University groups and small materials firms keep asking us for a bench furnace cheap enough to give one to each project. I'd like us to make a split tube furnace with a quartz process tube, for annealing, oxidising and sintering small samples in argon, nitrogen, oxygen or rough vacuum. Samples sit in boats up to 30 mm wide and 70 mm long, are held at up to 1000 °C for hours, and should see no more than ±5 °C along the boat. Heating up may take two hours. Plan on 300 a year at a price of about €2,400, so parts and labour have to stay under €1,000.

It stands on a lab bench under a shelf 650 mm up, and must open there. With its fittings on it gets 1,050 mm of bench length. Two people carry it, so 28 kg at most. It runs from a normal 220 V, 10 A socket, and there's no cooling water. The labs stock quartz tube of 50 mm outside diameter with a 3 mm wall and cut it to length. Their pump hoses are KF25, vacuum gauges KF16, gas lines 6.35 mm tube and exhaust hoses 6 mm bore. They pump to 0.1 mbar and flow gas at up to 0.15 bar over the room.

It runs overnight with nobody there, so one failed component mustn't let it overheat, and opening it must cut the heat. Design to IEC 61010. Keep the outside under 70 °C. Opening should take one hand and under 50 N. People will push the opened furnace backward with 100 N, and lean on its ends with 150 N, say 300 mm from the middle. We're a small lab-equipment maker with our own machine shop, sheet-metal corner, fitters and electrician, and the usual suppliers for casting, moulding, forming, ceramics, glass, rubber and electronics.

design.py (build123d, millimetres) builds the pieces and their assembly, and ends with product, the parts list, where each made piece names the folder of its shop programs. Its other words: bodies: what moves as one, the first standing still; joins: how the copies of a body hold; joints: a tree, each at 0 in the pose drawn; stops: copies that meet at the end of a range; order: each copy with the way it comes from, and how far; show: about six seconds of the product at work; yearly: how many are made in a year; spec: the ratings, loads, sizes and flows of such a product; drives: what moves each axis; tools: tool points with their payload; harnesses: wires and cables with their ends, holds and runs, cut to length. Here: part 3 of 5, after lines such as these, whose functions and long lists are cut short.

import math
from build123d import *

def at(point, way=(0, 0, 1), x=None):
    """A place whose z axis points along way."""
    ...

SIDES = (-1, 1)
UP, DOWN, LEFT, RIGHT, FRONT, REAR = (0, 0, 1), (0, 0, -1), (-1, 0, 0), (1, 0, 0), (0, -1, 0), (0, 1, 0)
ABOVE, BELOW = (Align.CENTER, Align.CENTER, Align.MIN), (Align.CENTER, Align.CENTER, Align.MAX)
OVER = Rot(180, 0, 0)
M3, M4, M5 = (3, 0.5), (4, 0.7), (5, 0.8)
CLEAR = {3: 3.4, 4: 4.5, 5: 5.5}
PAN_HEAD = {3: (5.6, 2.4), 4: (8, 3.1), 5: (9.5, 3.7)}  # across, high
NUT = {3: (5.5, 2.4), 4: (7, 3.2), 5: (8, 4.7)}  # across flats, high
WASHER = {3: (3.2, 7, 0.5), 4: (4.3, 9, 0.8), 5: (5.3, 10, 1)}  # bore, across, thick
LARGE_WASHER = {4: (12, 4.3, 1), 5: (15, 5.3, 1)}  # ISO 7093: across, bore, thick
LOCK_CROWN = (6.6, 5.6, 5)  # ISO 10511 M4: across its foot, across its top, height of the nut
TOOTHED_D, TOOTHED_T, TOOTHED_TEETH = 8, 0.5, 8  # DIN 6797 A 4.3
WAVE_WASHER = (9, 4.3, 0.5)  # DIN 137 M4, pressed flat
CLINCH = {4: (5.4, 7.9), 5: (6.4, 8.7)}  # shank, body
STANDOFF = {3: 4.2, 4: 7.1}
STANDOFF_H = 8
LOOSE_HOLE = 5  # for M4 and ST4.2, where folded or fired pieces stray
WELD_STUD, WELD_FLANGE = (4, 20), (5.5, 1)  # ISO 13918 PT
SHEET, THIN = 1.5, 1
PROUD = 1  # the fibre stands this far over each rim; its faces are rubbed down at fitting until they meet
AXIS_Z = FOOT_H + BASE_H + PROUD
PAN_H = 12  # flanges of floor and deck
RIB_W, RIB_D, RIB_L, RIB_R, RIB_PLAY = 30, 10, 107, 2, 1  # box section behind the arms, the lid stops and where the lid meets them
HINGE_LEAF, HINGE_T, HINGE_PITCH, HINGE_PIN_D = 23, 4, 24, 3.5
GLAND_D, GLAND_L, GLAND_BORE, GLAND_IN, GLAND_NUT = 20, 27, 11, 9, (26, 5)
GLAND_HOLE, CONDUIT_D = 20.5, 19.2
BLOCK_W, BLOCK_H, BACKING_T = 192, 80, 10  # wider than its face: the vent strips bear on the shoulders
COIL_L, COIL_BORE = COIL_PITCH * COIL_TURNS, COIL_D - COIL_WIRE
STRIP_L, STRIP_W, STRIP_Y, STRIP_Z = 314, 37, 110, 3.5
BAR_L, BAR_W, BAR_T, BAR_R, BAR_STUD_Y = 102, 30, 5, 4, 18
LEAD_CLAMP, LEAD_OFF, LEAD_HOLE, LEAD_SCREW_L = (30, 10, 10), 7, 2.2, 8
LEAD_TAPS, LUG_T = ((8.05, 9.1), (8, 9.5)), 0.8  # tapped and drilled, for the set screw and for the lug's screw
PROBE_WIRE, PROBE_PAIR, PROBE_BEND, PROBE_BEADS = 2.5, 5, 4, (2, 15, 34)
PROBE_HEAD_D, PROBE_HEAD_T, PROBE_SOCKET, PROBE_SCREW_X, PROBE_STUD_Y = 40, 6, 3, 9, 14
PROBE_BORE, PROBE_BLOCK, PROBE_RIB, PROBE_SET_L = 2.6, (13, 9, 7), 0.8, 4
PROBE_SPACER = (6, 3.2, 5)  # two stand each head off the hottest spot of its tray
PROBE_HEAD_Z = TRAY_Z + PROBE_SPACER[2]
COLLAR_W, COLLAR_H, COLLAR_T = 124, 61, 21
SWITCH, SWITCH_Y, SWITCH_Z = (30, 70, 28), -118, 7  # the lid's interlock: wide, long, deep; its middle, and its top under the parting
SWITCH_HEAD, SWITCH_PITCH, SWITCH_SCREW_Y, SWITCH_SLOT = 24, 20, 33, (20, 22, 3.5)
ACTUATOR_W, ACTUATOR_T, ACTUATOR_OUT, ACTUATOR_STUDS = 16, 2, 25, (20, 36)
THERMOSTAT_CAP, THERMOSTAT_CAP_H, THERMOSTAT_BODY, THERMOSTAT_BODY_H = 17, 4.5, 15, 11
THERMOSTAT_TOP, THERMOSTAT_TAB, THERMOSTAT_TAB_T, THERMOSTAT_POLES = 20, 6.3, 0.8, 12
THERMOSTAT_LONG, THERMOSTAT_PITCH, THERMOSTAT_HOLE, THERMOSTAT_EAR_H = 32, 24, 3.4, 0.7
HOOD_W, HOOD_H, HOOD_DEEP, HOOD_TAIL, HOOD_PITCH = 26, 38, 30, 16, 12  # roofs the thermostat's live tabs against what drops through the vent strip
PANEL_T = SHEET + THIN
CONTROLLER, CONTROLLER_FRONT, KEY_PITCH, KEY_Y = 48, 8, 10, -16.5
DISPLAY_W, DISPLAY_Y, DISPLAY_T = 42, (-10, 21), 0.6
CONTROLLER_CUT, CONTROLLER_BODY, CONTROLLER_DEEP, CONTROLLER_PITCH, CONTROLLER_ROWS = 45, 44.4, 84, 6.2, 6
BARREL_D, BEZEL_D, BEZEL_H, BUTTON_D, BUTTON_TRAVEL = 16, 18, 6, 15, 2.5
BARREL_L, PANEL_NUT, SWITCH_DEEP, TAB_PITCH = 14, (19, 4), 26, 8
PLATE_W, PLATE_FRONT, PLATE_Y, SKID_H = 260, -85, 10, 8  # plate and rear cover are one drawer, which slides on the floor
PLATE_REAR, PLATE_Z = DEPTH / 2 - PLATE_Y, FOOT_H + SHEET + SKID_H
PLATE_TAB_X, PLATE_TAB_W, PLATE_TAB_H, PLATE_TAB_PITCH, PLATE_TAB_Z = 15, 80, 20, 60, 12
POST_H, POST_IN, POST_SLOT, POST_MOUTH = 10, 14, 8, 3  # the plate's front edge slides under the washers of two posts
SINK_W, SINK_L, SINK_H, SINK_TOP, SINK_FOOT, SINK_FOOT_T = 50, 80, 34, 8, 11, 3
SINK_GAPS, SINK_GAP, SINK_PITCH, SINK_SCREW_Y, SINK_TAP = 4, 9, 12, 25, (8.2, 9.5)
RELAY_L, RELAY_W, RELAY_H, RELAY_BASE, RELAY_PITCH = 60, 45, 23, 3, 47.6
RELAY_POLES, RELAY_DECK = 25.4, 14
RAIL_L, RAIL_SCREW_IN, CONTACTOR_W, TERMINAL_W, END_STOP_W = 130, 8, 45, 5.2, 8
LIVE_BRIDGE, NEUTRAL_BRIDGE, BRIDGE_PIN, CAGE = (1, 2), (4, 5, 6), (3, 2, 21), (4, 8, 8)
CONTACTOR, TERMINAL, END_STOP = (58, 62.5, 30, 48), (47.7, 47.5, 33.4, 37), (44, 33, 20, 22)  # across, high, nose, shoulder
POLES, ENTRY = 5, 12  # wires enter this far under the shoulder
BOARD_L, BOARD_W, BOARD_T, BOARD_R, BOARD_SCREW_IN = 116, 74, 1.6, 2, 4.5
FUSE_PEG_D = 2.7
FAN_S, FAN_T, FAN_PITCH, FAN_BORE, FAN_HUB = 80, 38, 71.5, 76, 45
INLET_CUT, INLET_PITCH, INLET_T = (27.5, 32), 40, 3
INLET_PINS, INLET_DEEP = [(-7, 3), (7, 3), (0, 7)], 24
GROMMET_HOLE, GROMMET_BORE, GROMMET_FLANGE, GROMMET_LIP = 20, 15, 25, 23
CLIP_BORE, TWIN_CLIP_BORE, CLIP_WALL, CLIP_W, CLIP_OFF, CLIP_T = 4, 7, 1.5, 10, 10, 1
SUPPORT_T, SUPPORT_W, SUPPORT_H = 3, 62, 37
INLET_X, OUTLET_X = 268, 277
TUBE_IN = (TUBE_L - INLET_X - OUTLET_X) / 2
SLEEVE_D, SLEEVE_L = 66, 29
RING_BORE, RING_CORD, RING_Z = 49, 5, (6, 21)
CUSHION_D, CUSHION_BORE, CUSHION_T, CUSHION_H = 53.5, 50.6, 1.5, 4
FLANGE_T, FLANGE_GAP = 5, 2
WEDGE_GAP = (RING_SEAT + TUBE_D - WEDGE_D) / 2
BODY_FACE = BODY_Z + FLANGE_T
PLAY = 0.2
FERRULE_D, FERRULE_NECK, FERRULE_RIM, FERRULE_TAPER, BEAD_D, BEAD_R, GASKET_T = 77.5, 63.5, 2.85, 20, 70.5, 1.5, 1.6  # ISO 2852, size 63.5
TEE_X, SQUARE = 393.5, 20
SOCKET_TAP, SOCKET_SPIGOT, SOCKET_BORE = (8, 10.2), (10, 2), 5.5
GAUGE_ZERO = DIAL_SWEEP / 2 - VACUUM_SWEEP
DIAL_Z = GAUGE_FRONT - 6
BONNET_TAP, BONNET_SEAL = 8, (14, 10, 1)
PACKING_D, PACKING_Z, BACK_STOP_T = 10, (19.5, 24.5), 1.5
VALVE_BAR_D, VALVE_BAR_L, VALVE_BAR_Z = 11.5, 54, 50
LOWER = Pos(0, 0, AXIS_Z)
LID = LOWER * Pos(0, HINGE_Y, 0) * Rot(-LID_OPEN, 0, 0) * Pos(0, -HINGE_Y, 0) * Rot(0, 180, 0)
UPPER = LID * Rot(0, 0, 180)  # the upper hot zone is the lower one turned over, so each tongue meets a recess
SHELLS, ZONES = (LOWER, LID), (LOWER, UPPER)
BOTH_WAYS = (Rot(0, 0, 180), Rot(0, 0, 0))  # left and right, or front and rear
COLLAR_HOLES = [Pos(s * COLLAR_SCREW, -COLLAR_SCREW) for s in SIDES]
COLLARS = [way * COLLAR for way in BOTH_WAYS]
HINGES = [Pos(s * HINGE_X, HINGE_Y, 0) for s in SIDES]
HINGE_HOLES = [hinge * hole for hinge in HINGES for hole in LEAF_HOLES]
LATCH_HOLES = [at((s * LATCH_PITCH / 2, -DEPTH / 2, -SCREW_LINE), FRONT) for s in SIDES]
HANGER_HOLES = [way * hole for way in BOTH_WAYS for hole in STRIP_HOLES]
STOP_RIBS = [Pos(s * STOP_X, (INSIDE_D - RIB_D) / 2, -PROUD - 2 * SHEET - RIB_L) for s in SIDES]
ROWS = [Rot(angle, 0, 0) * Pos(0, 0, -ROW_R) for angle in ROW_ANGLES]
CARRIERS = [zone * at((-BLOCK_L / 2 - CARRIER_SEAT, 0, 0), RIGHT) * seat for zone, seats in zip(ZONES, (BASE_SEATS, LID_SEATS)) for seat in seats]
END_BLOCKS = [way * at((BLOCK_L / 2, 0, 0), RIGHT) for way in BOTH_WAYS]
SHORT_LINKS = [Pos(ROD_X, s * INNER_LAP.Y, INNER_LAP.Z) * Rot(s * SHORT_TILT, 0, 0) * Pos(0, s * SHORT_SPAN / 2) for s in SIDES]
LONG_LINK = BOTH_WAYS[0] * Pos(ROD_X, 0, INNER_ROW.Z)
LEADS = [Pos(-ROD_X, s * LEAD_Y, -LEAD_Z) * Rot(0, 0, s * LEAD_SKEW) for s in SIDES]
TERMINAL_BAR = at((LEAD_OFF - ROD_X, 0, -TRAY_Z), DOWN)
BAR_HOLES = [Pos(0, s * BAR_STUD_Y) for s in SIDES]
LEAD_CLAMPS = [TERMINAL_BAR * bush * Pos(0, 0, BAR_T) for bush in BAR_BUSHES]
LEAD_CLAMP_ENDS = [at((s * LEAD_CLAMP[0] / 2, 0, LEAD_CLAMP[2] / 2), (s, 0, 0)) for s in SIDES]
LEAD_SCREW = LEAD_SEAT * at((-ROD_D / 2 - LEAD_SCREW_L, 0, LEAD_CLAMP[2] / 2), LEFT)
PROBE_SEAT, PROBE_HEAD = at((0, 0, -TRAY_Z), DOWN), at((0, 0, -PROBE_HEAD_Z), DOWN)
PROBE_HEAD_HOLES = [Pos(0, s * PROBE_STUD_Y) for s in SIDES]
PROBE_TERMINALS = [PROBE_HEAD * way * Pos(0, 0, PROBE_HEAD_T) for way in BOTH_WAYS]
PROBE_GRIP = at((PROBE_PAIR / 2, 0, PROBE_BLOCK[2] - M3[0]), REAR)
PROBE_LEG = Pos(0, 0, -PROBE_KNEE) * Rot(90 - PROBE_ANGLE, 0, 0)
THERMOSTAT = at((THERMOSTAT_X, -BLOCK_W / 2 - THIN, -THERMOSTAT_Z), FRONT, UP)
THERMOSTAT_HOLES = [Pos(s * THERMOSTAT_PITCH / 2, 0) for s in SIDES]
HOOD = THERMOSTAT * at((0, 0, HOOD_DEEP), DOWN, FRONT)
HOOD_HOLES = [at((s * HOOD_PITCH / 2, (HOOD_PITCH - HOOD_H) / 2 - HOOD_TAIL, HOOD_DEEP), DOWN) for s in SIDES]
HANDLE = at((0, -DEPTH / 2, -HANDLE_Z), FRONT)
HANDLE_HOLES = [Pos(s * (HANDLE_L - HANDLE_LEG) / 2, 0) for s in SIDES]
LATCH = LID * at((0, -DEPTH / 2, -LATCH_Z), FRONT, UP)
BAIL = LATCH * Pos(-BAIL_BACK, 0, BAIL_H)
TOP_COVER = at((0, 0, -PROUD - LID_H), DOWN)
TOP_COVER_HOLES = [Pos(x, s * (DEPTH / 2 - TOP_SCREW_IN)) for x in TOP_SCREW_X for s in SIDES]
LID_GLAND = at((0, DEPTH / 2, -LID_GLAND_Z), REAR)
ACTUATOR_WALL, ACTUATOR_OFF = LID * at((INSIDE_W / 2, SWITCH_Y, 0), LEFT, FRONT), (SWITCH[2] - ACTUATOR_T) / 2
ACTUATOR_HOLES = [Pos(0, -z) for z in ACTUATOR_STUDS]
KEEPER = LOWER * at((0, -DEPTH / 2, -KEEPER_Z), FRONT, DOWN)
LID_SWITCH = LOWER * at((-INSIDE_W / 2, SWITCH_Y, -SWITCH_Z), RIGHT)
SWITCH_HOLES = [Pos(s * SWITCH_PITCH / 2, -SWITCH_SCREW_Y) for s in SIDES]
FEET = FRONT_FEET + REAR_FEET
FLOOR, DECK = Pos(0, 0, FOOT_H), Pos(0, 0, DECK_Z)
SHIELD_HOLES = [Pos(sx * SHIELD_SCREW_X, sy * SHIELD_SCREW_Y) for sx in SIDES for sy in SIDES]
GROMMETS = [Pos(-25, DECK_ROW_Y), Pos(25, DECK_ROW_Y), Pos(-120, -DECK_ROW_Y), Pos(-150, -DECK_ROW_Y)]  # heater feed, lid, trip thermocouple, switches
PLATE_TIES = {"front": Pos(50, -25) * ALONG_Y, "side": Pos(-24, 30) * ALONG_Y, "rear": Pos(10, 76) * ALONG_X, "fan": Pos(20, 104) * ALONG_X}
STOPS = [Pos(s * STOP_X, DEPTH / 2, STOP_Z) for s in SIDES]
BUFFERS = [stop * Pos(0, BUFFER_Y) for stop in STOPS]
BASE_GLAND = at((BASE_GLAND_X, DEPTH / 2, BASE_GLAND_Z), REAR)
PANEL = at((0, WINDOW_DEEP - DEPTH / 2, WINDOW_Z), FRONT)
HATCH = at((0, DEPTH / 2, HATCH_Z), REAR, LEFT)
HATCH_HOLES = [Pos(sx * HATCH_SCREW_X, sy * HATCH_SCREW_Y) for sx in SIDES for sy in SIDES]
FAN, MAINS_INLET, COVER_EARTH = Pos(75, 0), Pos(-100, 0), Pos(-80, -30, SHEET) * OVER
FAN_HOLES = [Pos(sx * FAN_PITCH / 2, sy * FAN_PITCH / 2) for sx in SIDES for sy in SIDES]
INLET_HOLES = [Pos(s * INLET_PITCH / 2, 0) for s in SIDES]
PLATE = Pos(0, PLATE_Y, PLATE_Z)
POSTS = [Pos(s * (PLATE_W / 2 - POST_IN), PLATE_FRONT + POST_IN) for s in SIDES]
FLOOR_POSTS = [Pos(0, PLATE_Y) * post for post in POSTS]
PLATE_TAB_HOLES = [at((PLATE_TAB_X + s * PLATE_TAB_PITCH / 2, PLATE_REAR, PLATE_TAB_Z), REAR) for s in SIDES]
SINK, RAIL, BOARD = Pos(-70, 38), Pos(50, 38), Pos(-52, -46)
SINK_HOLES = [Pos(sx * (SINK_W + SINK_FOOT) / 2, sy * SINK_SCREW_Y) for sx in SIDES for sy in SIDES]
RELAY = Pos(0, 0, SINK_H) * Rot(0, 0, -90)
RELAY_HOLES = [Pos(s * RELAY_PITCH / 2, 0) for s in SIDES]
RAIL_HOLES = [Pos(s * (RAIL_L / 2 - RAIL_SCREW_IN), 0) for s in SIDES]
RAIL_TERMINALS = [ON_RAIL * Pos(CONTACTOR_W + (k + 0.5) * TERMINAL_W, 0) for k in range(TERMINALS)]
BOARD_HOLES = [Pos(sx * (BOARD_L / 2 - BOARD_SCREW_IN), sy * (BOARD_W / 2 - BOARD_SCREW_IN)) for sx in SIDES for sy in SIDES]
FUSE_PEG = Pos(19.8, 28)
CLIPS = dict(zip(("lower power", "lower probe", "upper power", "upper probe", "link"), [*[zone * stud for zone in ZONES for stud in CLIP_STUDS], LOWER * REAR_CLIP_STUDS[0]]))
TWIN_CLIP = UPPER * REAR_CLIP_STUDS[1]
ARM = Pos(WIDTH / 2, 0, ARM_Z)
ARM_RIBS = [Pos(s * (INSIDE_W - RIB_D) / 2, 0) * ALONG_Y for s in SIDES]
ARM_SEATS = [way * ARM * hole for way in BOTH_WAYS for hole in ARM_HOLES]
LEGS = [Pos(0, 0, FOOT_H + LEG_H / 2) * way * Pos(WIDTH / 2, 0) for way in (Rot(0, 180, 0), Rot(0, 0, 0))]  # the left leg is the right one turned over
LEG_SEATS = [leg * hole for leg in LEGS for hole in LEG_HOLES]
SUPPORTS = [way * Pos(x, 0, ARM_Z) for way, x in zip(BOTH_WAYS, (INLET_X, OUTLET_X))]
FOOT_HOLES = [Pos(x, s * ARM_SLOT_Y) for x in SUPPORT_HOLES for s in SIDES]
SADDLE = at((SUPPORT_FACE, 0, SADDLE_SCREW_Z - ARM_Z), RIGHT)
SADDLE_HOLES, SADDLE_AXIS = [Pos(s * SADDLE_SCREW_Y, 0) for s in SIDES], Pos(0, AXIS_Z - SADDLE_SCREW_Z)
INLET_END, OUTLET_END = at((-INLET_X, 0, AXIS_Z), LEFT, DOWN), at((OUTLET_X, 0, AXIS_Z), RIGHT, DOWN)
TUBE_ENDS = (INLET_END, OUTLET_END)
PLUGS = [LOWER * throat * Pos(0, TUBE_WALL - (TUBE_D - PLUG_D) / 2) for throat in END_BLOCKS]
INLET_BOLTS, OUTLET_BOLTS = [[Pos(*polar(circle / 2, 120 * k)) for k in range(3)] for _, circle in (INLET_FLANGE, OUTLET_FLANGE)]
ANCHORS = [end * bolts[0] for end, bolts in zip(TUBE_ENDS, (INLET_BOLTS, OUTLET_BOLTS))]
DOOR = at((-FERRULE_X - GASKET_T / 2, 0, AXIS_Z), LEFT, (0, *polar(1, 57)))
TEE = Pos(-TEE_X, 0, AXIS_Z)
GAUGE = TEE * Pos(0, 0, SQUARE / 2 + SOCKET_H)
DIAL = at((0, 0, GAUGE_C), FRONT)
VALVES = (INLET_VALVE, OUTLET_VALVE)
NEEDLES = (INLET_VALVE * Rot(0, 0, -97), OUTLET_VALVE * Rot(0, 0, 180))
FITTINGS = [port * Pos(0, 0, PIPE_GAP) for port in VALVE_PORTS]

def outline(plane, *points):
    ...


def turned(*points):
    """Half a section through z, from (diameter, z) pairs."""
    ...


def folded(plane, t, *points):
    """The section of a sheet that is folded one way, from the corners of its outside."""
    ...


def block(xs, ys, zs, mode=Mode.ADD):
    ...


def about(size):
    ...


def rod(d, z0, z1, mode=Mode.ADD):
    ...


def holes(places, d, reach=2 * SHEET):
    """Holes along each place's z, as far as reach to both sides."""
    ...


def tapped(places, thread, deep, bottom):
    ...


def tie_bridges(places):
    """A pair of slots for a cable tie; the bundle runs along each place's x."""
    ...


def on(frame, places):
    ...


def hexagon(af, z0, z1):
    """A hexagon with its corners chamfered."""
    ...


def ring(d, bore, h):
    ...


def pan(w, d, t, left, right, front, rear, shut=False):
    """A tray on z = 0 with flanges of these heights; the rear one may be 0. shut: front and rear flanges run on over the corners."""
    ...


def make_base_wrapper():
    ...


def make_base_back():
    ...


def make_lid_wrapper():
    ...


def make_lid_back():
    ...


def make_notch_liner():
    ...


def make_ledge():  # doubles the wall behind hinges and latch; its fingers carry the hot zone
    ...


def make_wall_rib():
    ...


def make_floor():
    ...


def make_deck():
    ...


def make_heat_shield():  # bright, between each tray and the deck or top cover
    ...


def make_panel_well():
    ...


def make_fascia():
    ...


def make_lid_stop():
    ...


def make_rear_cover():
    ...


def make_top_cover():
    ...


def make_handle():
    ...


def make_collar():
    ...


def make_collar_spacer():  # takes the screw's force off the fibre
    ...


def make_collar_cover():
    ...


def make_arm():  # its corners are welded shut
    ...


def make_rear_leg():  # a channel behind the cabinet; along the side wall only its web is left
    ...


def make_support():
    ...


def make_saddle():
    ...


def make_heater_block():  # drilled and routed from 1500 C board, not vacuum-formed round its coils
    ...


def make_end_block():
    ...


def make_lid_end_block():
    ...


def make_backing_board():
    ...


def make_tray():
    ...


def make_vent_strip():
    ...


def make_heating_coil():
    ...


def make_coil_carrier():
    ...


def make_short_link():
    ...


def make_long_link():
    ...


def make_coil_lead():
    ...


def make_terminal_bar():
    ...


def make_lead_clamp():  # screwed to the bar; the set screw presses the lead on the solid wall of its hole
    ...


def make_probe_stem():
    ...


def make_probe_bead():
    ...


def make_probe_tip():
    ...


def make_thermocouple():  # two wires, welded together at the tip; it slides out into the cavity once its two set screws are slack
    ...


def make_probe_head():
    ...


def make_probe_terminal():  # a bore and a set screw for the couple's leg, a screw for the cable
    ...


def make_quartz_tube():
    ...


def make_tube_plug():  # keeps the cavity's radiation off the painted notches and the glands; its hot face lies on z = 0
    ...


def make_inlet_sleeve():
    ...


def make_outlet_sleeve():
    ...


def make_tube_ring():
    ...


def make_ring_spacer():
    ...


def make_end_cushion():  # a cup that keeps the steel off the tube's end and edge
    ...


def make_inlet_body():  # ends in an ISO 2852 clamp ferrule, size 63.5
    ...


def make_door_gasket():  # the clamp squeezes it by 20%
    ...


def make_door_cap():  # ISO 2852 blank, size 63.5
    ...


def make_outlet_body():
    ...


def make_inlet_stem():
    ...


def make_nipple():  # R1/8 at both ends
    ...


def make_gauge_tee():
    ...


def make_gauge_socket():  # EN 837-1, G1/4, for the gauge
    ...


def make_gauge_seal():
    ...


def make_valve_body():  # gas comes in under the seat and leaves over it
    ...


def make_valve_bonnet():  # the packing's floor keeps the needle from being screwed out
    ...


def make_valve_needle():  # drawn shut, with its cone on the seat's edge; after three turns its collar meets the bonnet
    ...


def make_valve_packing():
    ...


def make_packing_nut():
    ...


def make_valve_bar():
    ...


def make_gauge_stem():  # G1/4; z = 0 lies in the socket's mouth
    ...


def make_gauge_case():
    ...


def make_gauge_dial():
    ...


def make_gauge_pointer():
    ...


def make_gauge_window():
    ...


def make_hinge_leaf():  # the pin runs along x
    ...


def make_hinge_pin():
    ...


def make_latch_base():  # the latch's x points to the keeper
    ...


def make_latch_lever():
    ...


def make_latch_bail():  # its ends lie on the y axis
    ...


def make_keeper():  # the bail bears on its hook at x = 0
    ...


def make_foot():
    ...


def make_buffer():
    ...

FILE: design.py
def make_grommet():  # its small lip is pushed through the hole
    with BuildPart() as part:
        revolve(turned((GROMMET_BORE, -2), (GROMMET_HOLE - 0.5, -2), (GROMMET_LIP, 0), (GROMMET_HOLE, 0), (GROMMET_HOLE, SHEET), (GROMMET_FLANGE, SHEET),
                       (GROMMET_FLANGE, SHEET + 2), (GROMMET_BORE, SHEET + 2)), Axis.Z)
        rims = part.edges().filter_by(GeomType.CIRCLE).group_by(Axis.Z)
        fillet(rims[0] + rims[-1], 1)
    return part.part


def clip_loop(bore):
    return at((-CLIP_OFF, 0, bore / 2 + CLIP_WALL), REAR)


def make_cable_clip(bore):
    with BuildPart() as part:
        Cylinder(CLIP_W / 2, CLIP_T, align=ABOVE)
        block((-CLIP_OFF, 0), about(CLIP_W), (0, CLIP_T))
        with Locations(clip_loop(bore)):
            Cylinder(bore / 2 + CLIP_WALL, CLIP_W)
        holes([clip_loop(bore)], bore, CLIP_W)
        holes([Pos()], WASHER[4][0])
    return part.part


def make_toothed_washer():  # bites through the paint
    with BuildPart() as part:
        add(ring(TOOTHED_D, WASHER[4][0], TOOTHED_T))
        with PolarLocations(TOOTHED_D / 2, TOOTHED_TEETH):
            Box(2, 1.2, TOOTHED_T, align=ABOVE, mode=Mode.SUBTRACT)
    return part.part


def make_conduit_gland():
    with BuildPart() as part:
        rod(GLAND_D, -GLAND_IN, 0)
        add(hexagon(27, 0, 6))
        revolve(turned((0, 6), (24, 6), (24, 8), (29, 8), (29, GLAND_L - 6), (22, GLAND_L), (0, GLAND_L)), Axis.Z)
        holes([Pos()], GLAND_BORE, GLAND_L)
        rod(CONDUIT_D, 4, GLAND_L, Mode.SUBTRACT)
    return part.part


# ---------------------------------------------------------------- electrics


def make_controller_case():
    with BuildPart() as part:
        Box(CONTROLLER, CONTROLLER, CONTROLLER_FRONT, align=ABOVE)
        chamfer(part.edges().group_by(Axis.Z)[-1], 1)
        block(about(DISPLAY_W), DISPLAY_Y, (CONTROLLER_FRONT - DISPLAY_T, CONTROLLER_FRONT), Mode.SUBTRACT)
        Box(CONTROLLER_BODY, CONTROLLER_BODY, CONTROLLER_DEEP, align=BELOW)
        with Locations((0, 0, -CONTROLLER_DEEP)):
            with GridLocations(CONTROLLER_BODY - 10, CONTROLLER_PITCH, 2, CONTROLLER_ROWS):
                Box(10, CONTROLLER_PITCH - 0.9, 10, mode=Mode.SUBTRACT)
    return part.part


def make_controller_display():
    with BuildPart() as part:
        block(about(DISPLAY_W), DISPLAY_Y, (-DISPLAY_T, 0))
    return part.part


def make_controller_key():
    with BuildPart() as part:
        rod(6.5, 0, 1.2)
        fillet(part.edges().group_by(Axis.Z)[-1], 1)
    return part.part


def make_controller_terminals():
    with BuildPart() as part:
        with Locations((0, 0, 5 - CONTROLLER_DEEP)):
            with GridLocations(CONTROLLER_BODY - 9, CONTROLLER_PITCH, 2, CONTROLLER_ROWS):
                Box(7, 5, 1, align=BELOW)
                Cylinder(2.3, 3, align=BELOW)
    return part.part


def make_controller_clamp():
    with BuildPart() as part:
        Box(CONTROLLER_BODY + 5, CONTROLLER_BODY + 5, 10, align=BELOW)
        Box(CONTROLLER_BODY / 2, CONTROLLER_BODY + 3, 28, align=BELOW)
        Box(CONTROLLER_BODY, CONTROLLER_BODY, 28, align=BELOW, mode=Mode.SUBTRACT)
    return part.part


def switch_tab_pair(turn):
    with Locations(*[Rot(0, 0, turn) * Pos(s * TAB_PITCH / 2, 0, -SWITCH_DEEP) for s in SIDES]):
        Box(0.5, 2.8, 7, align=BELOW)


def make_switch_body():
    """Bezel, M16 barrel, contact block and tabs of a button, the selector or the lamp."""
    with BuildPart() as part:
        rod(BEZEL_D, 0, BEZEL_H)
        chamfer(part.edges().group_by(Axis.Z)[-1], 0.6)
        rod(BUTTON_D + PLAY, 0.5, BEZEL_H, Mode.SUBTRACT)
        rod(BARREL_D, -BARREL_L, 0)
        rod(BARREL_D - 2, -SWITCH_DEEP, -BARREL_L)
        switch_tab_pair(0)
    return part.part


def make_lit_switch_body():  # two more tabs, for the lamp behind its cap
    with BuildPart() as part:
        add(make_switch_body())
        switch_tab_pair(90)
    return part.part


def make_button_cap():
    with BuildPart() as part:
        rod(BUTTON_D, 0.5 + BUTTON_TRAVEL, BEZEL_H + 4)
        fillet(part.edges().group_by(Axis.Z)[-1], 1.2)
    return part.part


def make_selector_knob():
    with BuildPart() as part:
        rod(BUTTON_D, 0.5, BEZEL_H + 2)
        with BuildSketch(Plane.XY.offset(BEZEL_H + 2)):
            with Locations((0, -1)):
                SlotOverall(BUTTON_D + 1, 4, rotation=90)
        extrude(amount=9)
        fillet(part.edges().group_by(Axis.Z)[-1], 1)
    return part.part


def make_lamp_lens():
    with BuildPart() as part:
        rod(BUTTON_D + PLAY, 0.5, BEZEL_H)
        rod(BEZEL_D - 1, BEZEL_H, BEZEL_H + 6)
        fillet(part.edges().group_by(Axis.Z)[-1], 2.5)
    return part.part


def make_lid_switch():  # the actuator forces the contacts open as it leaves the head
    wide, long, deep = SWITCH
    with BuildPart() as part:
        block(about(wide), (-SWITCH_HEAD, 0), (0, deep))
        block(about(wide), (-long, -SWITCH_HEAD - 1), (0, deep))
        fillet(part.edges().filter_by(Axis.Z), 2)
        block(about(wide - 4), (-long, 0), (1, deep - 1))
        with Locations((0, 0, deep / 2)):
            Box(*SWITCH_SLOT, align=(Align.CENTER, Align.MAX, Align.CENTER), mode=Mode.SUBTRACT)
        holes(SWITCH_HOLES, WASHER[4][0], deep)
    return part.part


def make_switch_actuator():  # set in line with the switch between two nuts on each stud
    with BuildPart() as part:
        with BuildSketch():
            with Locations((0, ACTUATOR_OUT)):
                RectangleRounded(ACTUATOR_W, ACTUATOR_OUT + ACTUATOR_STUDS[1] + ACTUATOR_W / 2, 3, align=(Align.CENTER, Align.MAX))
            with Locations((0, ACTUATOR_OUT - ACTUATOR_W / 2)):
                Rectangle(ACTUATOR_W / 2, ACTUATOR_W / 2, mode=Mode.SUBTRACT)
        extrude(amount=ACTUATOR_T)
        holes(ACTUATOR_HOLES, LOOSE_HOLE)
    return part.part


def make_thermostat_body():
    with BuildPart() as body:
        with Locations((0, 0, 0.6)):
            Cylinder(THERMOSTAT_BODY / 2 - 0.5, THERMOSTAT_BODY_H - 0.6, align=(Align.CENTER, Align.CENTER, Align.MIN))
        with Locations((0, 0, THERMOSTAT_CAP_H)):
            Cylinder(THERMOSTAT_BODY / 2, THERMOSTAT_BODY_H - THERMOSTAT_CAP_H, align=(Align.CENTER, Align.CENTER, Align.MIN))
        fillet(body.edges().group_by(Axis.Z)[-1], 0.4)
        with Locations((0, 0, THERMOSTAT_BODY_H)):
            Box(1.6, THERMOSTAT_BODY - 2, 3, align=(Align.CENTER, Align.CENTER, Align.CENTER))  # the rib between the tabs
    return body.part


def make_thermostat_cap():
    with BuildPart() as cap:
        Cylinder(THERMOSTAT_CAP / 2, 1.5, align=(Align.CENTER, Align.CENTER, Align.MIN))
        fillet(cap.edges().group_by(Axis.Z)[0], 0.5)
        Cylinder(THERMOSTAT_BODY / 2 - 0.1, THERMOSTAT_CAP_H, align=(Align.CENTER, Align.CENTER, Align.MIN))  # the collar, crimped on the body
        with Locations((0, 0, 0.6)):
            Cylinder(THERMOSTAT_BODY / 2 - 0.5, THERMOSTAT_CAP_H, align=(Align.CENTER, Align.CENTER, Align.MIN), mode=Mode.SUBTRACT)
    return cap.part


def make_thermostat_bracket():
    a, b, c = THERMOSTAT_CAP / 2 + 0.1, THERMOSTAT_CAP / 2 + 0.3, THERMOSTAT_LONG / 2
    with BuildPart() as bracket:
        with BuildSketch(Plane.XZ):  # seen from the side: the ring lies on the brim, the ears step down to the surface
            with BuildLine():
                Polyline((-c, 0.1), (-b, 0.1), (-a, 1.5), (a, 1.5), (b, 0.1), (c, 0.1), (c, 0.7), (b + 0.45, 0.7), (a + 0.45, 2.1), (-a - 0.45, 2.1), (-b - 0.45, 0.7), (-c, 0.7), close=True)
            make_face()
        extrude(amount=15, both=True)
        with BuildSketch():
            with BuildSketch(mode=Mode.PRIVATE) as rounds:
                Circle(THERMOSTAT_CAP / 2 + 1.6)
                with Locations((-THERMOSTAT_PITCH / 2, 0), (THERMOSTAT_PITCH / 2, 0)):
                    Circle((THERMOSTAT_LONG - THERMOSTAT_PITCH) / 2)
            make_hull(rounds.sketch.edges())
            Circle(THERMOSTAT_BODY / 2 + 0.1, mode=Mode.SUBTRACT)
            with Locations((-THERMOSTAT_PITCH / 2, 0), (THERMOSTAT_PITCH / 2, 0)):
                Circle(THERMOSTAT_HOLE / 2, mode=Mode.SUBTRACT)
        extrude(amount=5, mode=Mode.INTERSECT)
    return bracket.part


def make_thermostat_tabs():
    with BuildPart() as tabs:
        for s in (-1, 1):
            with Locations((s * 3.9, 0, THERMOSTAT_BODY_H + THERMOSTAT_TAB_T / 2)):
                Box(5, THERMOSTAT_TAB, THERMOSTAT_TAB_T)
            with Locations((s * 3.4, 0, THERMOSTAT_BODY_H)):
                Cylinder(1.5, 1.5, align=(Align.CENTER, Align.CENTER, Align.MIN))  # rivet
            with Locations((s * (6.4 - THERMOSTAT_TAB_T / 2), 0, THERMOSTAT_BODY_H)):
                Box(THERMOSTAT_TAB_T, THERMOSTAT_TAB, THERMOSTAT_TOP - THERMOSTAT_BODY_H, align=(Align.CENTER, Align.CENTER, Align.MIN))
            with Locations(Location((s * 6, 0, THERMOSTAT_TOP - 4), (0, 90, 0))):
                Cylinder(0.9, 3, mode=Mode.SUBTRACT)  # the receptacle snaps in this hole
        chamfer(tabs.edges().group_by(Axis.Z)[-1].filter_by(Axis.X), 1)
    return tabs.part


def make_thermostat_hood():  # open only below, for the wires; its tail lies on the tray's wall
    roof, neck = -HOOD_H / 2, HOOD_DEEP - 3 * THIN
    with BuildPart() as part:
        add(pan(HOOD_W, HOOD_H, THIN, HOOD_DEEP - PLAY, HOOD_DEEP - PLAY, neck, 0, shut=True))
        extrude(folded(Plane.YZ, THIN, (roof + THIN, neck), (roof + THIN, HOOD_DEEP), (roof - HOOD_TAIL, HOOD_DEEP)), HOOD_W / 2, both=True)
        for s in SIDES:  # the cheeks run up under the roof
            block((s * HOOD_W / 2, s * (HOOD_W / 2 - THIN)), (roof + THIN + PLAY, 0), (2 * THIN, HOOD_DEEP - PLAY))
        holes(HOOD_HOLES, CLEAR[3])
    return part.part

def make_component_plate():
    half, end = PLATE_W / 2, PLATE_REAR - 4 * SHEET
    with BuildPart() as part:
        extrude(folded(Plane.XZ.offset(-end), SHEET, (-half, -SKID_H), (-half, 0), (half, 0), (half, -SKID_H)), end - PLATE_FRONT, dir=FRONT)
        extrude(folded(Plane.YZ.offset(PLATE_TAB_X), SHEET, (end, -SHEET), (PLATE_REAR, -SHEET), (PLATE_REAR, PLATE_TAB_H)), PLATE_TAB_W / 2, both=True)
        with BuildSketch():
            with Locations(*on(Pos(0, -POST_IN), POSTS)):
                SlotCenterToCenter(2 * (POST_IN + 1), POST_SLOT, rotation=90)
                RegularPolygon(POST_SLOT / 2 + POST_MOUTH, 4)
        extrude(amount=-SHEET, mode=Mode.SUBTRACT)
        holes(on(BOARD, BOARD_HOLES), STANDOFF[3])
        holes(on(SINK, SINK_HOLES) + on(RAIL, RAIL_HOLES) + PLATE_TAB_HOLES, CLINCH[4][0])
        tie_bridges(PLATE_TIES.values())
    return part.part


def make_heat_sink():
    with BuildPart() as part:
        with BuildSketch(Plane.XZ):
            Rectangle(SINK_W, SINK_H, align=(Align.CENTER, Align.MIN))
            Rectangle(SINK_W + 2 * SINK_FOOT, SINK_FOOT_T, align=(Align.CENTER, Align.MIN))
            with GridLocations(SINK_PITCH, 0, SINK_GAPS, 1):
                SlotOverall(2 * (SINK_H - SINK_TOP), SINK_GAP, rotation=90, mode=Mode.SUBTRACT)
        extrude(amount=SINK_L / 2, both=True)
        holes(SINK_HOLES, CLEAR[4])
        tapped(on(RELAY, RELAY_HOLES), M4, *SINK_TAP)
    return part.part


def make_relay_base():
    with BuildPart() as part:
        with BuildSketch():
            RectangleRounded(RELAY_L, RELAY_W, 2)
        extrude(amount=RELAY_BASE)
        holes(RELAY_HOLES, CLEAR[4])
    return part.part


def make_relay_body():
    with BuildPart() as part:
        with BuildSketch(Plane.XY.offset(RELAY_BASE)):
            RectangleRounded(RELAY_L - 1, RELAY_W - 1, 2)
            with GridLocations(RELAY_PITCH + 20, 0, 2, 1):
                SlotCenterToCenter(20, 10, mode=Mode.SUBTRACT)
        extrude(amount=RELAY_H - RELAY_BASE)
        with Locations((0, 0, RELAY_DECK)):
            with GridLocations(RELAY_PITCH + 6, RELAY_POLES, 2, 2):
                Box(17, 11, RELAY_H, align=ABOVE, mode=Mode.SUBTRACT)
    return part.part


def make_relay_terminals():  # mains at -x, control at +x
    with BuildPart() as part:
        for end, screw in zip(SIDES, (4, 3)):
            with Locations(*[(end * (RELAY_PITCH + 1) / 2, s * RELAY_POLES / 2, RELAY_DECK) for s in SIDES]):
                Box(10, 9, 1, align=ABOVE)
                Cylinder(screw, 1 + 0.7 * screw, align=ABOVE)
    return part.part


def make_rail():  # EN 60715, 35 x 7.5
    half = [(13.5, 0), (13.5, 6.5), (17.5, 6.5), (17.5, 7.5), (12.5, 7.5), (12.5, 1)]
    with BuildPart() as part:
        extrude(outline(Plane.YZ, *half, *[(-y, z) for y, z in reversed(half)]), RAIL_L / 2, both=True)
        holes(RAIL_HOLES, CLEAR[4])
    return part.part


def rail_device(wide, across, high, nose, shoulder, poles):
    """A case that grips the rail's flanges, with a row of wire entries on each side."""
    with BuildPart() as part:
        Box(wide, across, shoulder, align=ABOVE)
        Box(wide, nose, high, align=ABOVE)
        block(about(wide), about(32), (0, 5.5), Mode.SUBTRACT)
        block(about(wide), about(35.2), (4.3, 5.5), Mode.SUBTRACT)
        if poles:
            with Locations((0, 0, shoulder - ENTRY)):
                with GridLocations(wide / poles, across, poles, 2):
                    Box(min(6, wide - 1.2), 16, 8, mode=Mode.SUBTRACT)
    return part.part


def make_contactor():  # three poles, the holding contact and the coil
    return rail_device(CONTACTOR_W, *CONTACTOR, POLES)


def make_terminal_metal(earth=False):
    """Two clamping cages and the current bar between them; an earth terminal's foot stands on the rail."""
    bar_top = TERMINAL[1] - BRIDGE_PIN[2]
    entries = [at((0, s * (TERMINAL[0] - CAGE[2]) / 2, TERMINAL[3] - ENTRY), REAR) for s in SIDES]
    with BuildPart() as part:
        block(about(BRIDGE_PIN[0]), about(TERMINAL[0] - 2 * CAGE[2]), (bar_top - 1.5, bar_top))
        with Locations(*entries):
            Box(*CAGE)
        holes(entries, 2.5, CAGE[2] / 2)
        for s in SIDES * earth:
            block(about(1.5), (s * 13.5, s * 17), (5.5, bar_top - 3))
    return part.part


def make_rail_terminal(earth=False):
    with BuildPart() as part:
        add(rail_device(TERMINAL_W, *TERMINAL, 0))
        add(make_terminal_metal(earth), mode=Mode.SUBTRACT)
        with Locations((0, 0, TERMINAL[1])):  # the shaft grips a bridge's pin
            Box(BRIDGE_PIN[0] - 0.06, *BRIDGE_PIN[1:], align=BELOW, mode=Mode.SUBTRACT)
    return part.part


def make_terminal_bridge(terminals):
    with BuildPart() as part:
        block((-BRIDGE_PIN[0] / 2, (len(terminals) - 1) * TERMINAL_W + BRIDGE_PIN[0] / 2), about(2 * BRIDGE_PIN[1]), (0, 3))
        with Locations(*[(k * TERMINAL_W, 0) for k in range(len(terminals))]):
            Box(*BRIDGE_PIN, align=BELOW)
    return part.part


def make_end_stop():
    return rail_device(END_STOP_W, *END_STOP, 0)


def make_trip_board():
    with BuildPart() as part:
        with BuildSketch():
            RectangleRounded(BOARD_L, BOARD_W, BOARD_R)
        extrude(amount=BOARD_T)
        holes(BOARD_HOLES, 3.2)
        holes([FUSE_PEG], FUSE_PEG_D)
    return part.part


def make_fan_frame():  # air leaves at z = 0
    with BuildPart() as part:
        with BuildSketch(Plane.XY, Plane.XY.offset(FAN_T - 4)):
            RectangleRounded(FAN_S, FAN_S, 3.5)
        extrude(amount=4)
        with Locations(*FAN_HOLES):
            Cylinder(3.8, FAN_T, align=ABOVE)
        rod(FAN_S - 0.4, 0, FAN_T)
        rod(FAN_BORE, 0, FAN_T, Mode.SUBTRACT)
        with BuildSketch():
            Circle(FAN_HUB / 2)
            with PolarLocations((FAN_HUB + FAN_BORE) / 4, 3, -90):
                Rectangle((FAN_BORE - FAN_HUB) / 2 + 2, 5)
        extrude(amount=3.2)
        rod(8, 0, FAN_T - 5)
        holes(FAN_HOLES, 4.3, FAN_T)
    return part.part


def make_fan_rotor():
    low, high, tip = 3.6, FAN_T - 1, FAN_BORE / 2 - 1
    with BuildPart() as part:
        with Locations(*[Rot(0, 0, 72 * k) * Pos(tip - 9, 0, (low + high) / 2) * Rot(48, 0, 0) for k in range(5)]):
            Box(22, 34, 1.2)
        rod(2 * tip, low, high, Mode.INTERSECT)
        rod(FAN_HUB, low, high)
        rod(8.1, low, FAN_T - 5, Mode.SUBTRACT)
    return part.part


def make_mains_inlet():  # IEC 60320 C14 with a fuse drawer
    with BuildPart() as part:
        with BuildSketch():
            RectangleRounded(31, 36, 2)
            SlotCenterToCenter(INLET_PITCH, 10)
        extrude(amount=INLET_T)
        with BuildSketch():
            RectangleRounded(INLET_CUT[0] - 0.4, INLET_CUT[1] - 0.4, 2.3)
        extrude(amount=-INLET_DEEP)
        extrude(outline(Plane.XY.offset(INLET_T), (-12.3, -3.3), (12.3, -3.3), (12.3, 8.3), (7.3, 13.3), (-7.3, 13.3), (-12.3, 8.3)), 16.5, dir=DOWN, mode=Mode.SUBTRACT)
        for x, y in INLET_PINS:
            block((x - 1, x + 1), (y - 2, y + 2), (-14, 1.5))
            block((x - 0.4, x + 0.4), (y - 3.15, y + 3.15), (-INLET_DEEP - 8, -INLET_DEEP))
        with BuildSketch(Plane.XY.offset(INLET_T)):
            with Locations((0, -10.2)):
                Rectangle(24, 8)
                Rectangle(23, 7, mode=Mode.SUBTRACT)
        extrude(amount=-1.5, mode=Mode.SUBTRACT)
        with Locations(*on(Pos(0, 0, INLET_T), INLET_HOLES)):
            CounterSinkHole(CLEAR[3] / 2, 3.36, counter_sink_angle=90)
    return part.part


# ---------------------------------------------------------------- standard fasteners


def shank(d, length):
    return turned((0, 0), (d, 0), (d, 0.12 * d - length), (0.76 * d, -length), (0, -length))


def key_socket(af, z, deep):
    with BuildSketch(Plane.XY.offset(z)) as socket:
        RegularPolygon(af / 2, 6, major_radius=False)
    extrude(socket.sketch, -deep, mode=Mode.SUBTRACT)


def pan_screw(d, length):
    across, high = PAN_HEAD[d]
    with BuildPart() as part:
        rod(across, 0, high)
        fillet(part.edges().group_by(Axis.Z)[-1], high / 2)
        revolve(shank(d, length), Axis.Z)
        for plane in (Plane.XZ, Plane.YZ):
            extrude(outline(plane, (-0.55 * d, high), (0, high - 0.6 * d), (0.55 * d, high)), 0.11 * d, both=True, mode=Mode.SUBTRACT)
    return part.part


def cap_screw(d, length):
    with BuildPart() as part:
        rod(1.5 * d + 1, 0, d)
        chamfer(part.edges().group_by(Axis.Z)[-1], 0.08 * d)
        revolve(shank(d, length), Axis.Z)
        key_socket(d - 1, d, 0.55 * d)
    return part.part


def sunk_screw(d, length):
    with BuildPart() as part:
        revolve(shank(d, length), Axis.Z)
        revolve(turned((0, 0), (2.24 * d, 0), (0, -1.12 * d)), Axis.Z)
        key_socket(d / 2 + 0.5, 0, 0.45 * d)
    return part.part


def set_screw(d, length):
    with BuildPart() as part:
        revolve(shank(d, length), Axis.Z)
        key_socket(d / 2, 0, d / 2)
    return part.part


def hex_nut(d, af=None, high=None):
    af, high = (af, high) if af else NUT[d]
    with BuildPart() as part:
        add(hexagon(af, 0, high))
        Hole(d / 2)
    return part.part


def make_lock_nut():
    foot, top, high = LOCK_CROWN
    with BuildPart() as part:
        add(hexagon(NUT[4][0], 0, NUT[4][1]))
        revolve(turned((0, NUT[4][1]), (foot, NUT[4][1]), (top, high), (0, high)), Axis.Z)
        Hole(M4[0] / 2)
    return part.part


def washer(d):
    bore, across, thick = WASHER[d]
    return ring(across, bore, thick)


def clinch_nut(d):
    with BuildPart() as part:
        rod(CLINCH[d][0], -0.9, 0)
        rod(CLINCH[d][1], 0, 2)
        Hole(d / 2)
    return part.part


def clinch_stud(d, length):
    with BuildPart() as part:
        revolve(OVER * shank(d, length), Axis.Z)
    return part.part


def weld_stud(d, length):
    with BuildPart() as part:
        add(clinch_stud(d, length))
        rod(WELD_FLANGE[0], 0, WELD_FLANGE[1])
    return part.part


def standoff(d, high=STANDOFF_H):
    return ring(STANDOFF[d], d, high)


# ---------------------------------------------------------------- assembly


def each(places, piece):
    return [place * piece for place in places]


def spread(frames, places):
    return [frame * place for frame in frames for place in places]


def lifted(places, z):
    return [place * Pos(0, 0, z) for place in places]


def behind(places, thick):
    """The same places, on the far face of a wall."""
    return [place * Pos(0, 0, -thick) * OVER for place in places]


if __name__ == "__main__":
    collars, strip_holes, hinge_holes = spread(SHELLS, COLLARS), spread(SHELLS, HANGER_HOLES), spread(SHELLS, HINGE_HOLES)
    collar_holes, top_holes, hatch_holes = spread(collars, COLLAR_HOLES), on(LID * TOP_COVER, TOP_COVER_HOLES), on(HATCH, HATCH_HOLES)
    foot_holes, saddle_holes = spread(SUPPORTS, FOOT_HOLES), spread(SUPPORTS, on(SADDLE, SADDLE_HOLES))
    bar_holes, head_holes = spread(ZONES, on(TERMINAL_BAR, BAR_HOLES)), spread(ZONES, on(PROBE_SEAT, PROBE_HEAD_HOLES))
    lead_clamps, switch_holes = spread(ZONES, LEAD_CLAMPS), on(LID_SWITCH, SWITCH_HOLES)
    sink_holes, rail_holes, board_holes = on(PLATE * SINK, SINK_HOLES), on(PLATE * RAIL, RAIL_HOLES), on(PLATE * BOARD, BOARD_HOLES)
    fan_holes, inlet_holes, glands = on(HATCH * FAN, FAN_HOLES), on(HATCH * MAINS_INLET, INLET_HOLES), [BASE_GLAND, LID * LID_GLAND]
    clip_studs, bridge_seats = [*CLIPS.values(), TWIN_CLIP], lifted(RAIL_TERMINALS, TERMINAL[1])
    anchor_seats, shield_seats = behind(lifted(ANCHORS, SLEEVE_L), FLANGE_T + SUPPORT_T), [DECK, *behind([LID * TOP_COVER], -THIN)]
    actuator_studs, thermostat_holes = on(ACTUATOR_WALL, ACTUATOR_HOLES), on(LOWER * THERMOSTAT, THERMOSTAT_HOLES)
    posts, tab_holes, hood_holes = on(FLOOR, FLOOR_POSTS), on(PLATE, PLATE_TAB_HOLES), on(LOWER * HOOD, HOOD_HOLES)
    assembly = Compound(children=[
        Pos() * make_base_wrapper(),  # Base wrapper-1
        Pos() * make_base_back(),  # Base back-1
        FLOOR * make_floor(),  # Floor-1
        DECK * make_deck(),  # Deck-1
        PANEL * Pos(0, 0, -PANEL_T) * make_panel_well(),  # Panel well-1
        PANEL * Pos(0, 0, -THIN) * make_fascia(),  # Fascia-1
        LID * make_lid_wrapper(),  # Lid wrapper-1
        LID * make_lid_back(),  # Lid back-1
        *each(spread(collars, [Pos(0, -PROUD)]), make_notch_liner()),  # Notch liner
        *each(spread(SHELLS, BOTH_WAYS), make_ledge()),  # Ledge
        *each(spread(SHELLS, STOP_RIBS) + lifted(on(FLOOR, ARM_RIBS), PAN_H + RIB_PLAY), make_wall_rib()),  # Wall rib
        *each(STOPS, make_lid_stop()),  # Lid stop
        *each(BUFFERS, make_buffer()),  # Buffer
        *each(lifted(BUFFERS, 4), pan_screw(4, 12)),  # Buffer screw
        *each(behind(BUFFERS, SHEET), make_lock_nut()),  # Buffer nut
        *each(behind(on(FLOOR, FEET), 0), make_foot()),  # Foot
        *each(behind(on(FLOOR, FEET), 5), pan_screw(5, 10)),  # Foot screw
        *each(lifted(on(FLOOR, FEET), SHEET), clinch_nut(5)),  # Foot nut
        *each(lifted(shield_seats, STANDOFF_H), make_heat_shield()),  # Heat shield
        *each(spread(shield_seats, SHIELD_HOLES), standoff(4)),  # Shield standoff
        *each(lifted(spread(shield_seats, SHIELD_HOLES), STANDOFF_H + THIN), pan_screw(4, 6)),  # Shield screw
        *each(on(DECK, GROMMETS), make_grommet()),  # Grommet
        HATCH * make_rear_cover(),  # Rear cover-1
        *each(lifted(hatch_holes, SHEET), make_toothed_washer()),  # Rear cover washer
        *each(lifted(hatch_holes, SHEET + TOOTHED_T), pan_screw(4, 8)),  # Rear cover screw
        *each(behind(hatch_holes, SHEET), clinch_nut(4)),  # Rear cover nut
        LID * TOP_COVER * make_top_cover(),  # Top cover-1
        *each(lifted(top_holes, THIN), make_toothed_washer()),  # Top cover washer
        *each(lifted(top_holes, THIN + TOOTHED_T), pan_screw(4, 8)),  # Top cover screw
        *each(behind(top_holes, SHEET), clinch_nut(4)),  # Top cover nut
        LID * HANDLE * make_handle(),  # Handle-1
        *each(behind(on(LID * HANDLE, HANDLE_HOLES), SHEET), ring(*LARGE_WASHER[5])),  # Handle washer
        *each(behind(on(LID * HANDLE, HANDLE_HOLES), SHEET + LARGE_WASHER[5][2]), pan_screw(5, 12)),  # Handle screw
        *each(on(LOWER, HINGES), make_hinge_leaf()),  # Base hinge leaf
        *each(on(LID, HINGES[::-1]), make_hinge_leaf()),  # Lid hinge leaf
        *each(spread(on(LOWER, HINGES), [Rot(0, 90, 0)]), make_hinge_pin()),  # Hinge pin
        *each(lifted(hinge_holes, HINGE_T), sunk_screw(4, 10)),  # Hinge screw
        *each(behind(hinge_holes, 2 * SHEET), clinch_nut(4)),  # Hinge nut
        LATCH * make_latch_base(),  # Latch base-1
        LATCH * make_latch_lever(),  # Latch lever-1
        BAIL * make_latch_bail(),  # Latch bail-1
        *each(behind(on(LID, LATCH_HOLES), 2 * SHEET), pan_screw(3, 6)),  # Latch screw
        KEEPER * make_keeper(),  # Keeper-1
        *each(lifted(on(LOWER, LATCH_HOLES), THIN), pan_screw(3, 8)),  # Keeper screw
        *each(behind(on(LOWER, LATCH_HOLES), 2 * SHEET), washer(3)),  # Keeper washer
        *each(behind(on(LOWER, LATCH_HOLES), 2 * SHEET + WASHER[3][2]), hex_nut(3)),  # Keeper nut
        *each(collars, make_collar()),  # Collar
        *each(collar_holes, make_collar_spacer()),  # Collar spacer
        *each(collars, make_collar_cover()),  # Collar cover
        *each(lifted(collar_holes, COLLAR_T + THIN), pan_screw(4, 30)),  # Collar screw
        *each(behind(collar_holes, SHEET), clinch_nut(4)),  # Collar nut
        *each(spread(spread(SHELLS, BOTH_WAYS), [Pos(0, STRIP_Y, -STRIP_Z - THIN)]), make_vent_strip()),  # Vent strip
        *each(strip_holes, pan_screw(4, 8)),  # Strip screw
        *each(behind(strip_holes, 2 * THIN + SHEET), clinch_nut(4)),  # Strip nut
        *each(ZONES, make_tray()),  # Tray
        *each(lifted(ZONES, -BLOCK_H), make_backing_board()),  # Backing board
        *each(ZONES, make_heater_block()),  # Heater block
        *each(on(LOWER, END_BLOCKS), make_end_block()),  # End block
        *each(on(UPPER, END_BLOCKS), make_lid_end_block()),  # Lid end block
        *each(spread(spread(ZONES, ROWS), [at((-COIL_L / 2, 0, 0), RIGHT)]), make_heating_coil()),  # Heating coil
        *each(CARRIERS, make_coil_carrier()),  # Coil carrier
        *each(spread(ZONES, SHORT_LINKS), make_short_link()),  # Short link
        *each(spread(ZONES, [LONG_LINK]), make_long_link()),  # Long link
        *each(spread(ZONES, LEADS), make_coil_lead()),  # Coil lead
        *each(spread(ZONES, [TERMINAL_BAR]), make_terminal_bar()),  # Terminal bar
        *each(lifted(bar_holes, -THIN), clinch_stud(4, 12)),  # Terminal bar stud
        *each(lifted(bar_holes, BAR_T), hex_nut(4)),  # Terminal bar nut
        *each(lead_clamps, make_lead_clamp()),  # Lead clamp
        *each(behind(lead_clamps, BAR_T), pan_screw(3, 10)),  # Lead clamp screw
        *each(spread(lead_clamps, [LEAD_SCREW]), set_screw(4, LEAD_SCREW_L)),  # Lead set screw
        *each(lifted(spread(lead_clamps, LEAD_CLAMP_ENDS[1:]), LUG_T), ring(*WAVE_WASHER)),  # Lug washer
        *each(lifted(spread(lead_clamps, LEAD_CLAMP_ENDS[1:]), LUG_T + WAVE_WASHER[2]), pan_screw(4, 8)),  # Lug screw
        *each(spread(ZONES, [PROBE_HEAD]), make_probe_head()),  # Probe head
        *each(spread(ZONES, PROBE_TERMINALS), make_probe_terminal()),  # Probe terminal
        *each(lifted(spread(spread(ZONES, PROBE_TERMINALS), [PROBE_GRIP]), PROBE_WIRE / 2 + PROBE_SET_L), set_screw(3, PROBE_SET_L)),  # Probe set screw
        *each(lifted(head_holes, -THIN), clinch_stud(3, 15)),  # Probe head stud
        *each(head_holes, ring(*PROBE_SPACER)),  # Probe head spacer
        *each(lifted(head_holes, PROBE_SPACER[2] + PROBE_HEAD_T), hex_nut(3)),  # Probe head nut
        *each(lifted(ZONES, -PROBE_HEAD_Z - PROBE_SOCKET), make_probe_stem()),  # Probe stem
        *each(lifted(spread(ZONES, [PROBE_LEG]), PROBE_BEADS[0]), make_probe_bead()),  # Probe bead
        *each(lifted(spread(ZONES, [PROBE_LEG]), PROBE_BEADS[1]), make_probe_tip()),  # Probe tip
        UPPER * make_thermocouple(),  # Control thermocouple-1
        LOWER * make_thermocouple(),  # Trip thermocouple-1
        *each(lifted(clip_studs, -THIN), clinch_stud(4, 8)),  # Clip stud
        *each(CLIPS.values(), make_cable_clip(CLIP_BORE)),  # Cable clip
        TWIN_CLIP * make_cable_clip(TWIN_CLIP_BORE),  # Twin clip-1
        *each(lifted(clip_studs, CLIP_T), hex_nut(4)),  # Clip nut
        *each(spread(BOTH_WAYS, [ARM]), make_arm()),  # Arm
        *each(lifted(ARM_SEATS, SHEET), pan_screw(5, 10)),  # Arm screw
        *each(behind(ARM_SEATS, SHEET), clinch_nut(5)),  # Arm nut
        *each(LEGS, make_rear_leg()),  # Rear leg
        *each(lifted(LEG_SEATS, SHEET), pan_screw(5, 10)),  # Leg screw
        *each(behind(LEG_SEATS, SHEET), clinch_nut(5)),  # Leg nut
        *each(SUPPORTS, make_support()),  # Support
        *each(lifted(foot_holes, SUPPORT_T), pan_screw(5, 12)),  # Support screw
        *each(behind(foot_holes, SHEET), washer(5)),  # Support washer
        *each(behind(foot_holes, SHEET + WASHER[5][2]), hex_nut(5)),  # Support nut
        *each(spread(SUPPORTS, [SADDLE * Pos(0, 0, -2 * SUPPORT_T)]), make_saddle()),  # Saddle
        *each(lifted(saddle_holes, WASHER[4][2]), pan_screw(4, 16)),  # Saddle screw
        *each(saddle_holes, washer(4)),  # Saddle washer
        *each(behind(saddle_holes, 2 * SUPPORT_T), hex_nut(4)),  # Saddle nut
        at((-INLET_X - TUBE_IN, 0, AXIS_Z), RIGHT) * make_quartz_tube(),  # Quartz tube-1
        *each(PLUGS, make_tube_plug()),  # Tube plug
        INLET_END * make_inlet_sleeve(),  # Inlet sleeve-1
        OUTLET_END * make_outlet_sleeve(),  # Outlet sleeve-1
        *each(spread(TUBE_ENDS, [Pos(0, 0, z) for z in RING_Z]), make_tube_ring()),  # Tube O-ring
        *each(lifted(TUBE_ENDS, RING_Z[0] + WEDGE_GAP), make_ring_spacer()),  # Ring spacer
        *each(behind(TUBE_ENDS, -TUBE_IN - CUSHION_T), make_end_cushion()),  # End cushion
        INLET_END * make_inlet_body(),  # Inlet body-1
        OUTLET_END * make_outlet_body(),  # Outlet body-1
        *each(lifted(on(INLET_END, INLET_BOLTS[1:]), BODY_FACE), cap_screw(5, 20)),  # Inlet screw
        *each(lifted(on(OUTLET_END, OUTLET_BOLTS[1:]), BODY_FACE), cap_screw(5, 16)),  # Outlet screw
        *each(lifted(ANCHORS, BODY_FACE), cap_screw(5, 25)),  # Anchor screw
        *each(anchor_seats, washer(5)),  # Anchor washer
        *each(lifted(anchor_seats, WASHER[5][2]), hex_nut(5)),  # Anchor nut
        DOOR * make_door_gasket(),  # Door gasket-1
        DOOR * Pos(0, 0, GASKET_T / 2) * make_door_cap(),  # Door cap-1
        TEE * FITTINGS[1] * make_inlet_stem(),  # Inlet stem-1
        TEE * make_gauge_tee(),  # Gauge tee-1
        TEE * Pos(0, 0, SQUARE / 2) * make_gauge_socket(),  # Gauge socket-1
        TEE * FITTINGS[0] * make_nipple(),  # Nipple-1
        GAUGE * Pos(0, 0, -SOCKET_TAP[1]) * make_gauge_seal(),  # Gauge seal-1
        GAUGE * make_gauge_stem(),  # Gauge stem-1
        GAUGE * DIAL * make_gauge_case(),  # Gauge case-1
        GAUGE * DIAL * Pos(0, 0, DIAL_Z) * make_gauge_dial(),  # Gauge dial-1
        GAUGE * DIAL * Pos(0, 0, DIAL_Z + 2) * Rot(0, 0, GAUGE_ZERO) * make_gauge_pointer(),  # Gauge pointer-1
        GAUGE * DIAL * Pos(0, 0, DIAL_Z + 4) * make_gauge_window(),  # Gauge window-1
        *each(VALVES, make_valve_body()),  # Valve body
        *each(lifted(VALVES, SQUARE / 2), ring(*BONNET_SEAL)),  # Bonnet seal
        *each(VALVES, make_valve_bonnet()),  # Valve bonnet

        *each(NEEDLES, make_valve_needle()),  # Valve needle
        *each(lifted(VALVES, PACKING_Z[0]), make_valve_packing()),  # Valve packing
        *each(VALVES, make_packing_nut()),  # Packing nut
        *each(lifted(NEEDLES, VALVE_BAR_Z), make_valve_bar()),  # Valve bar
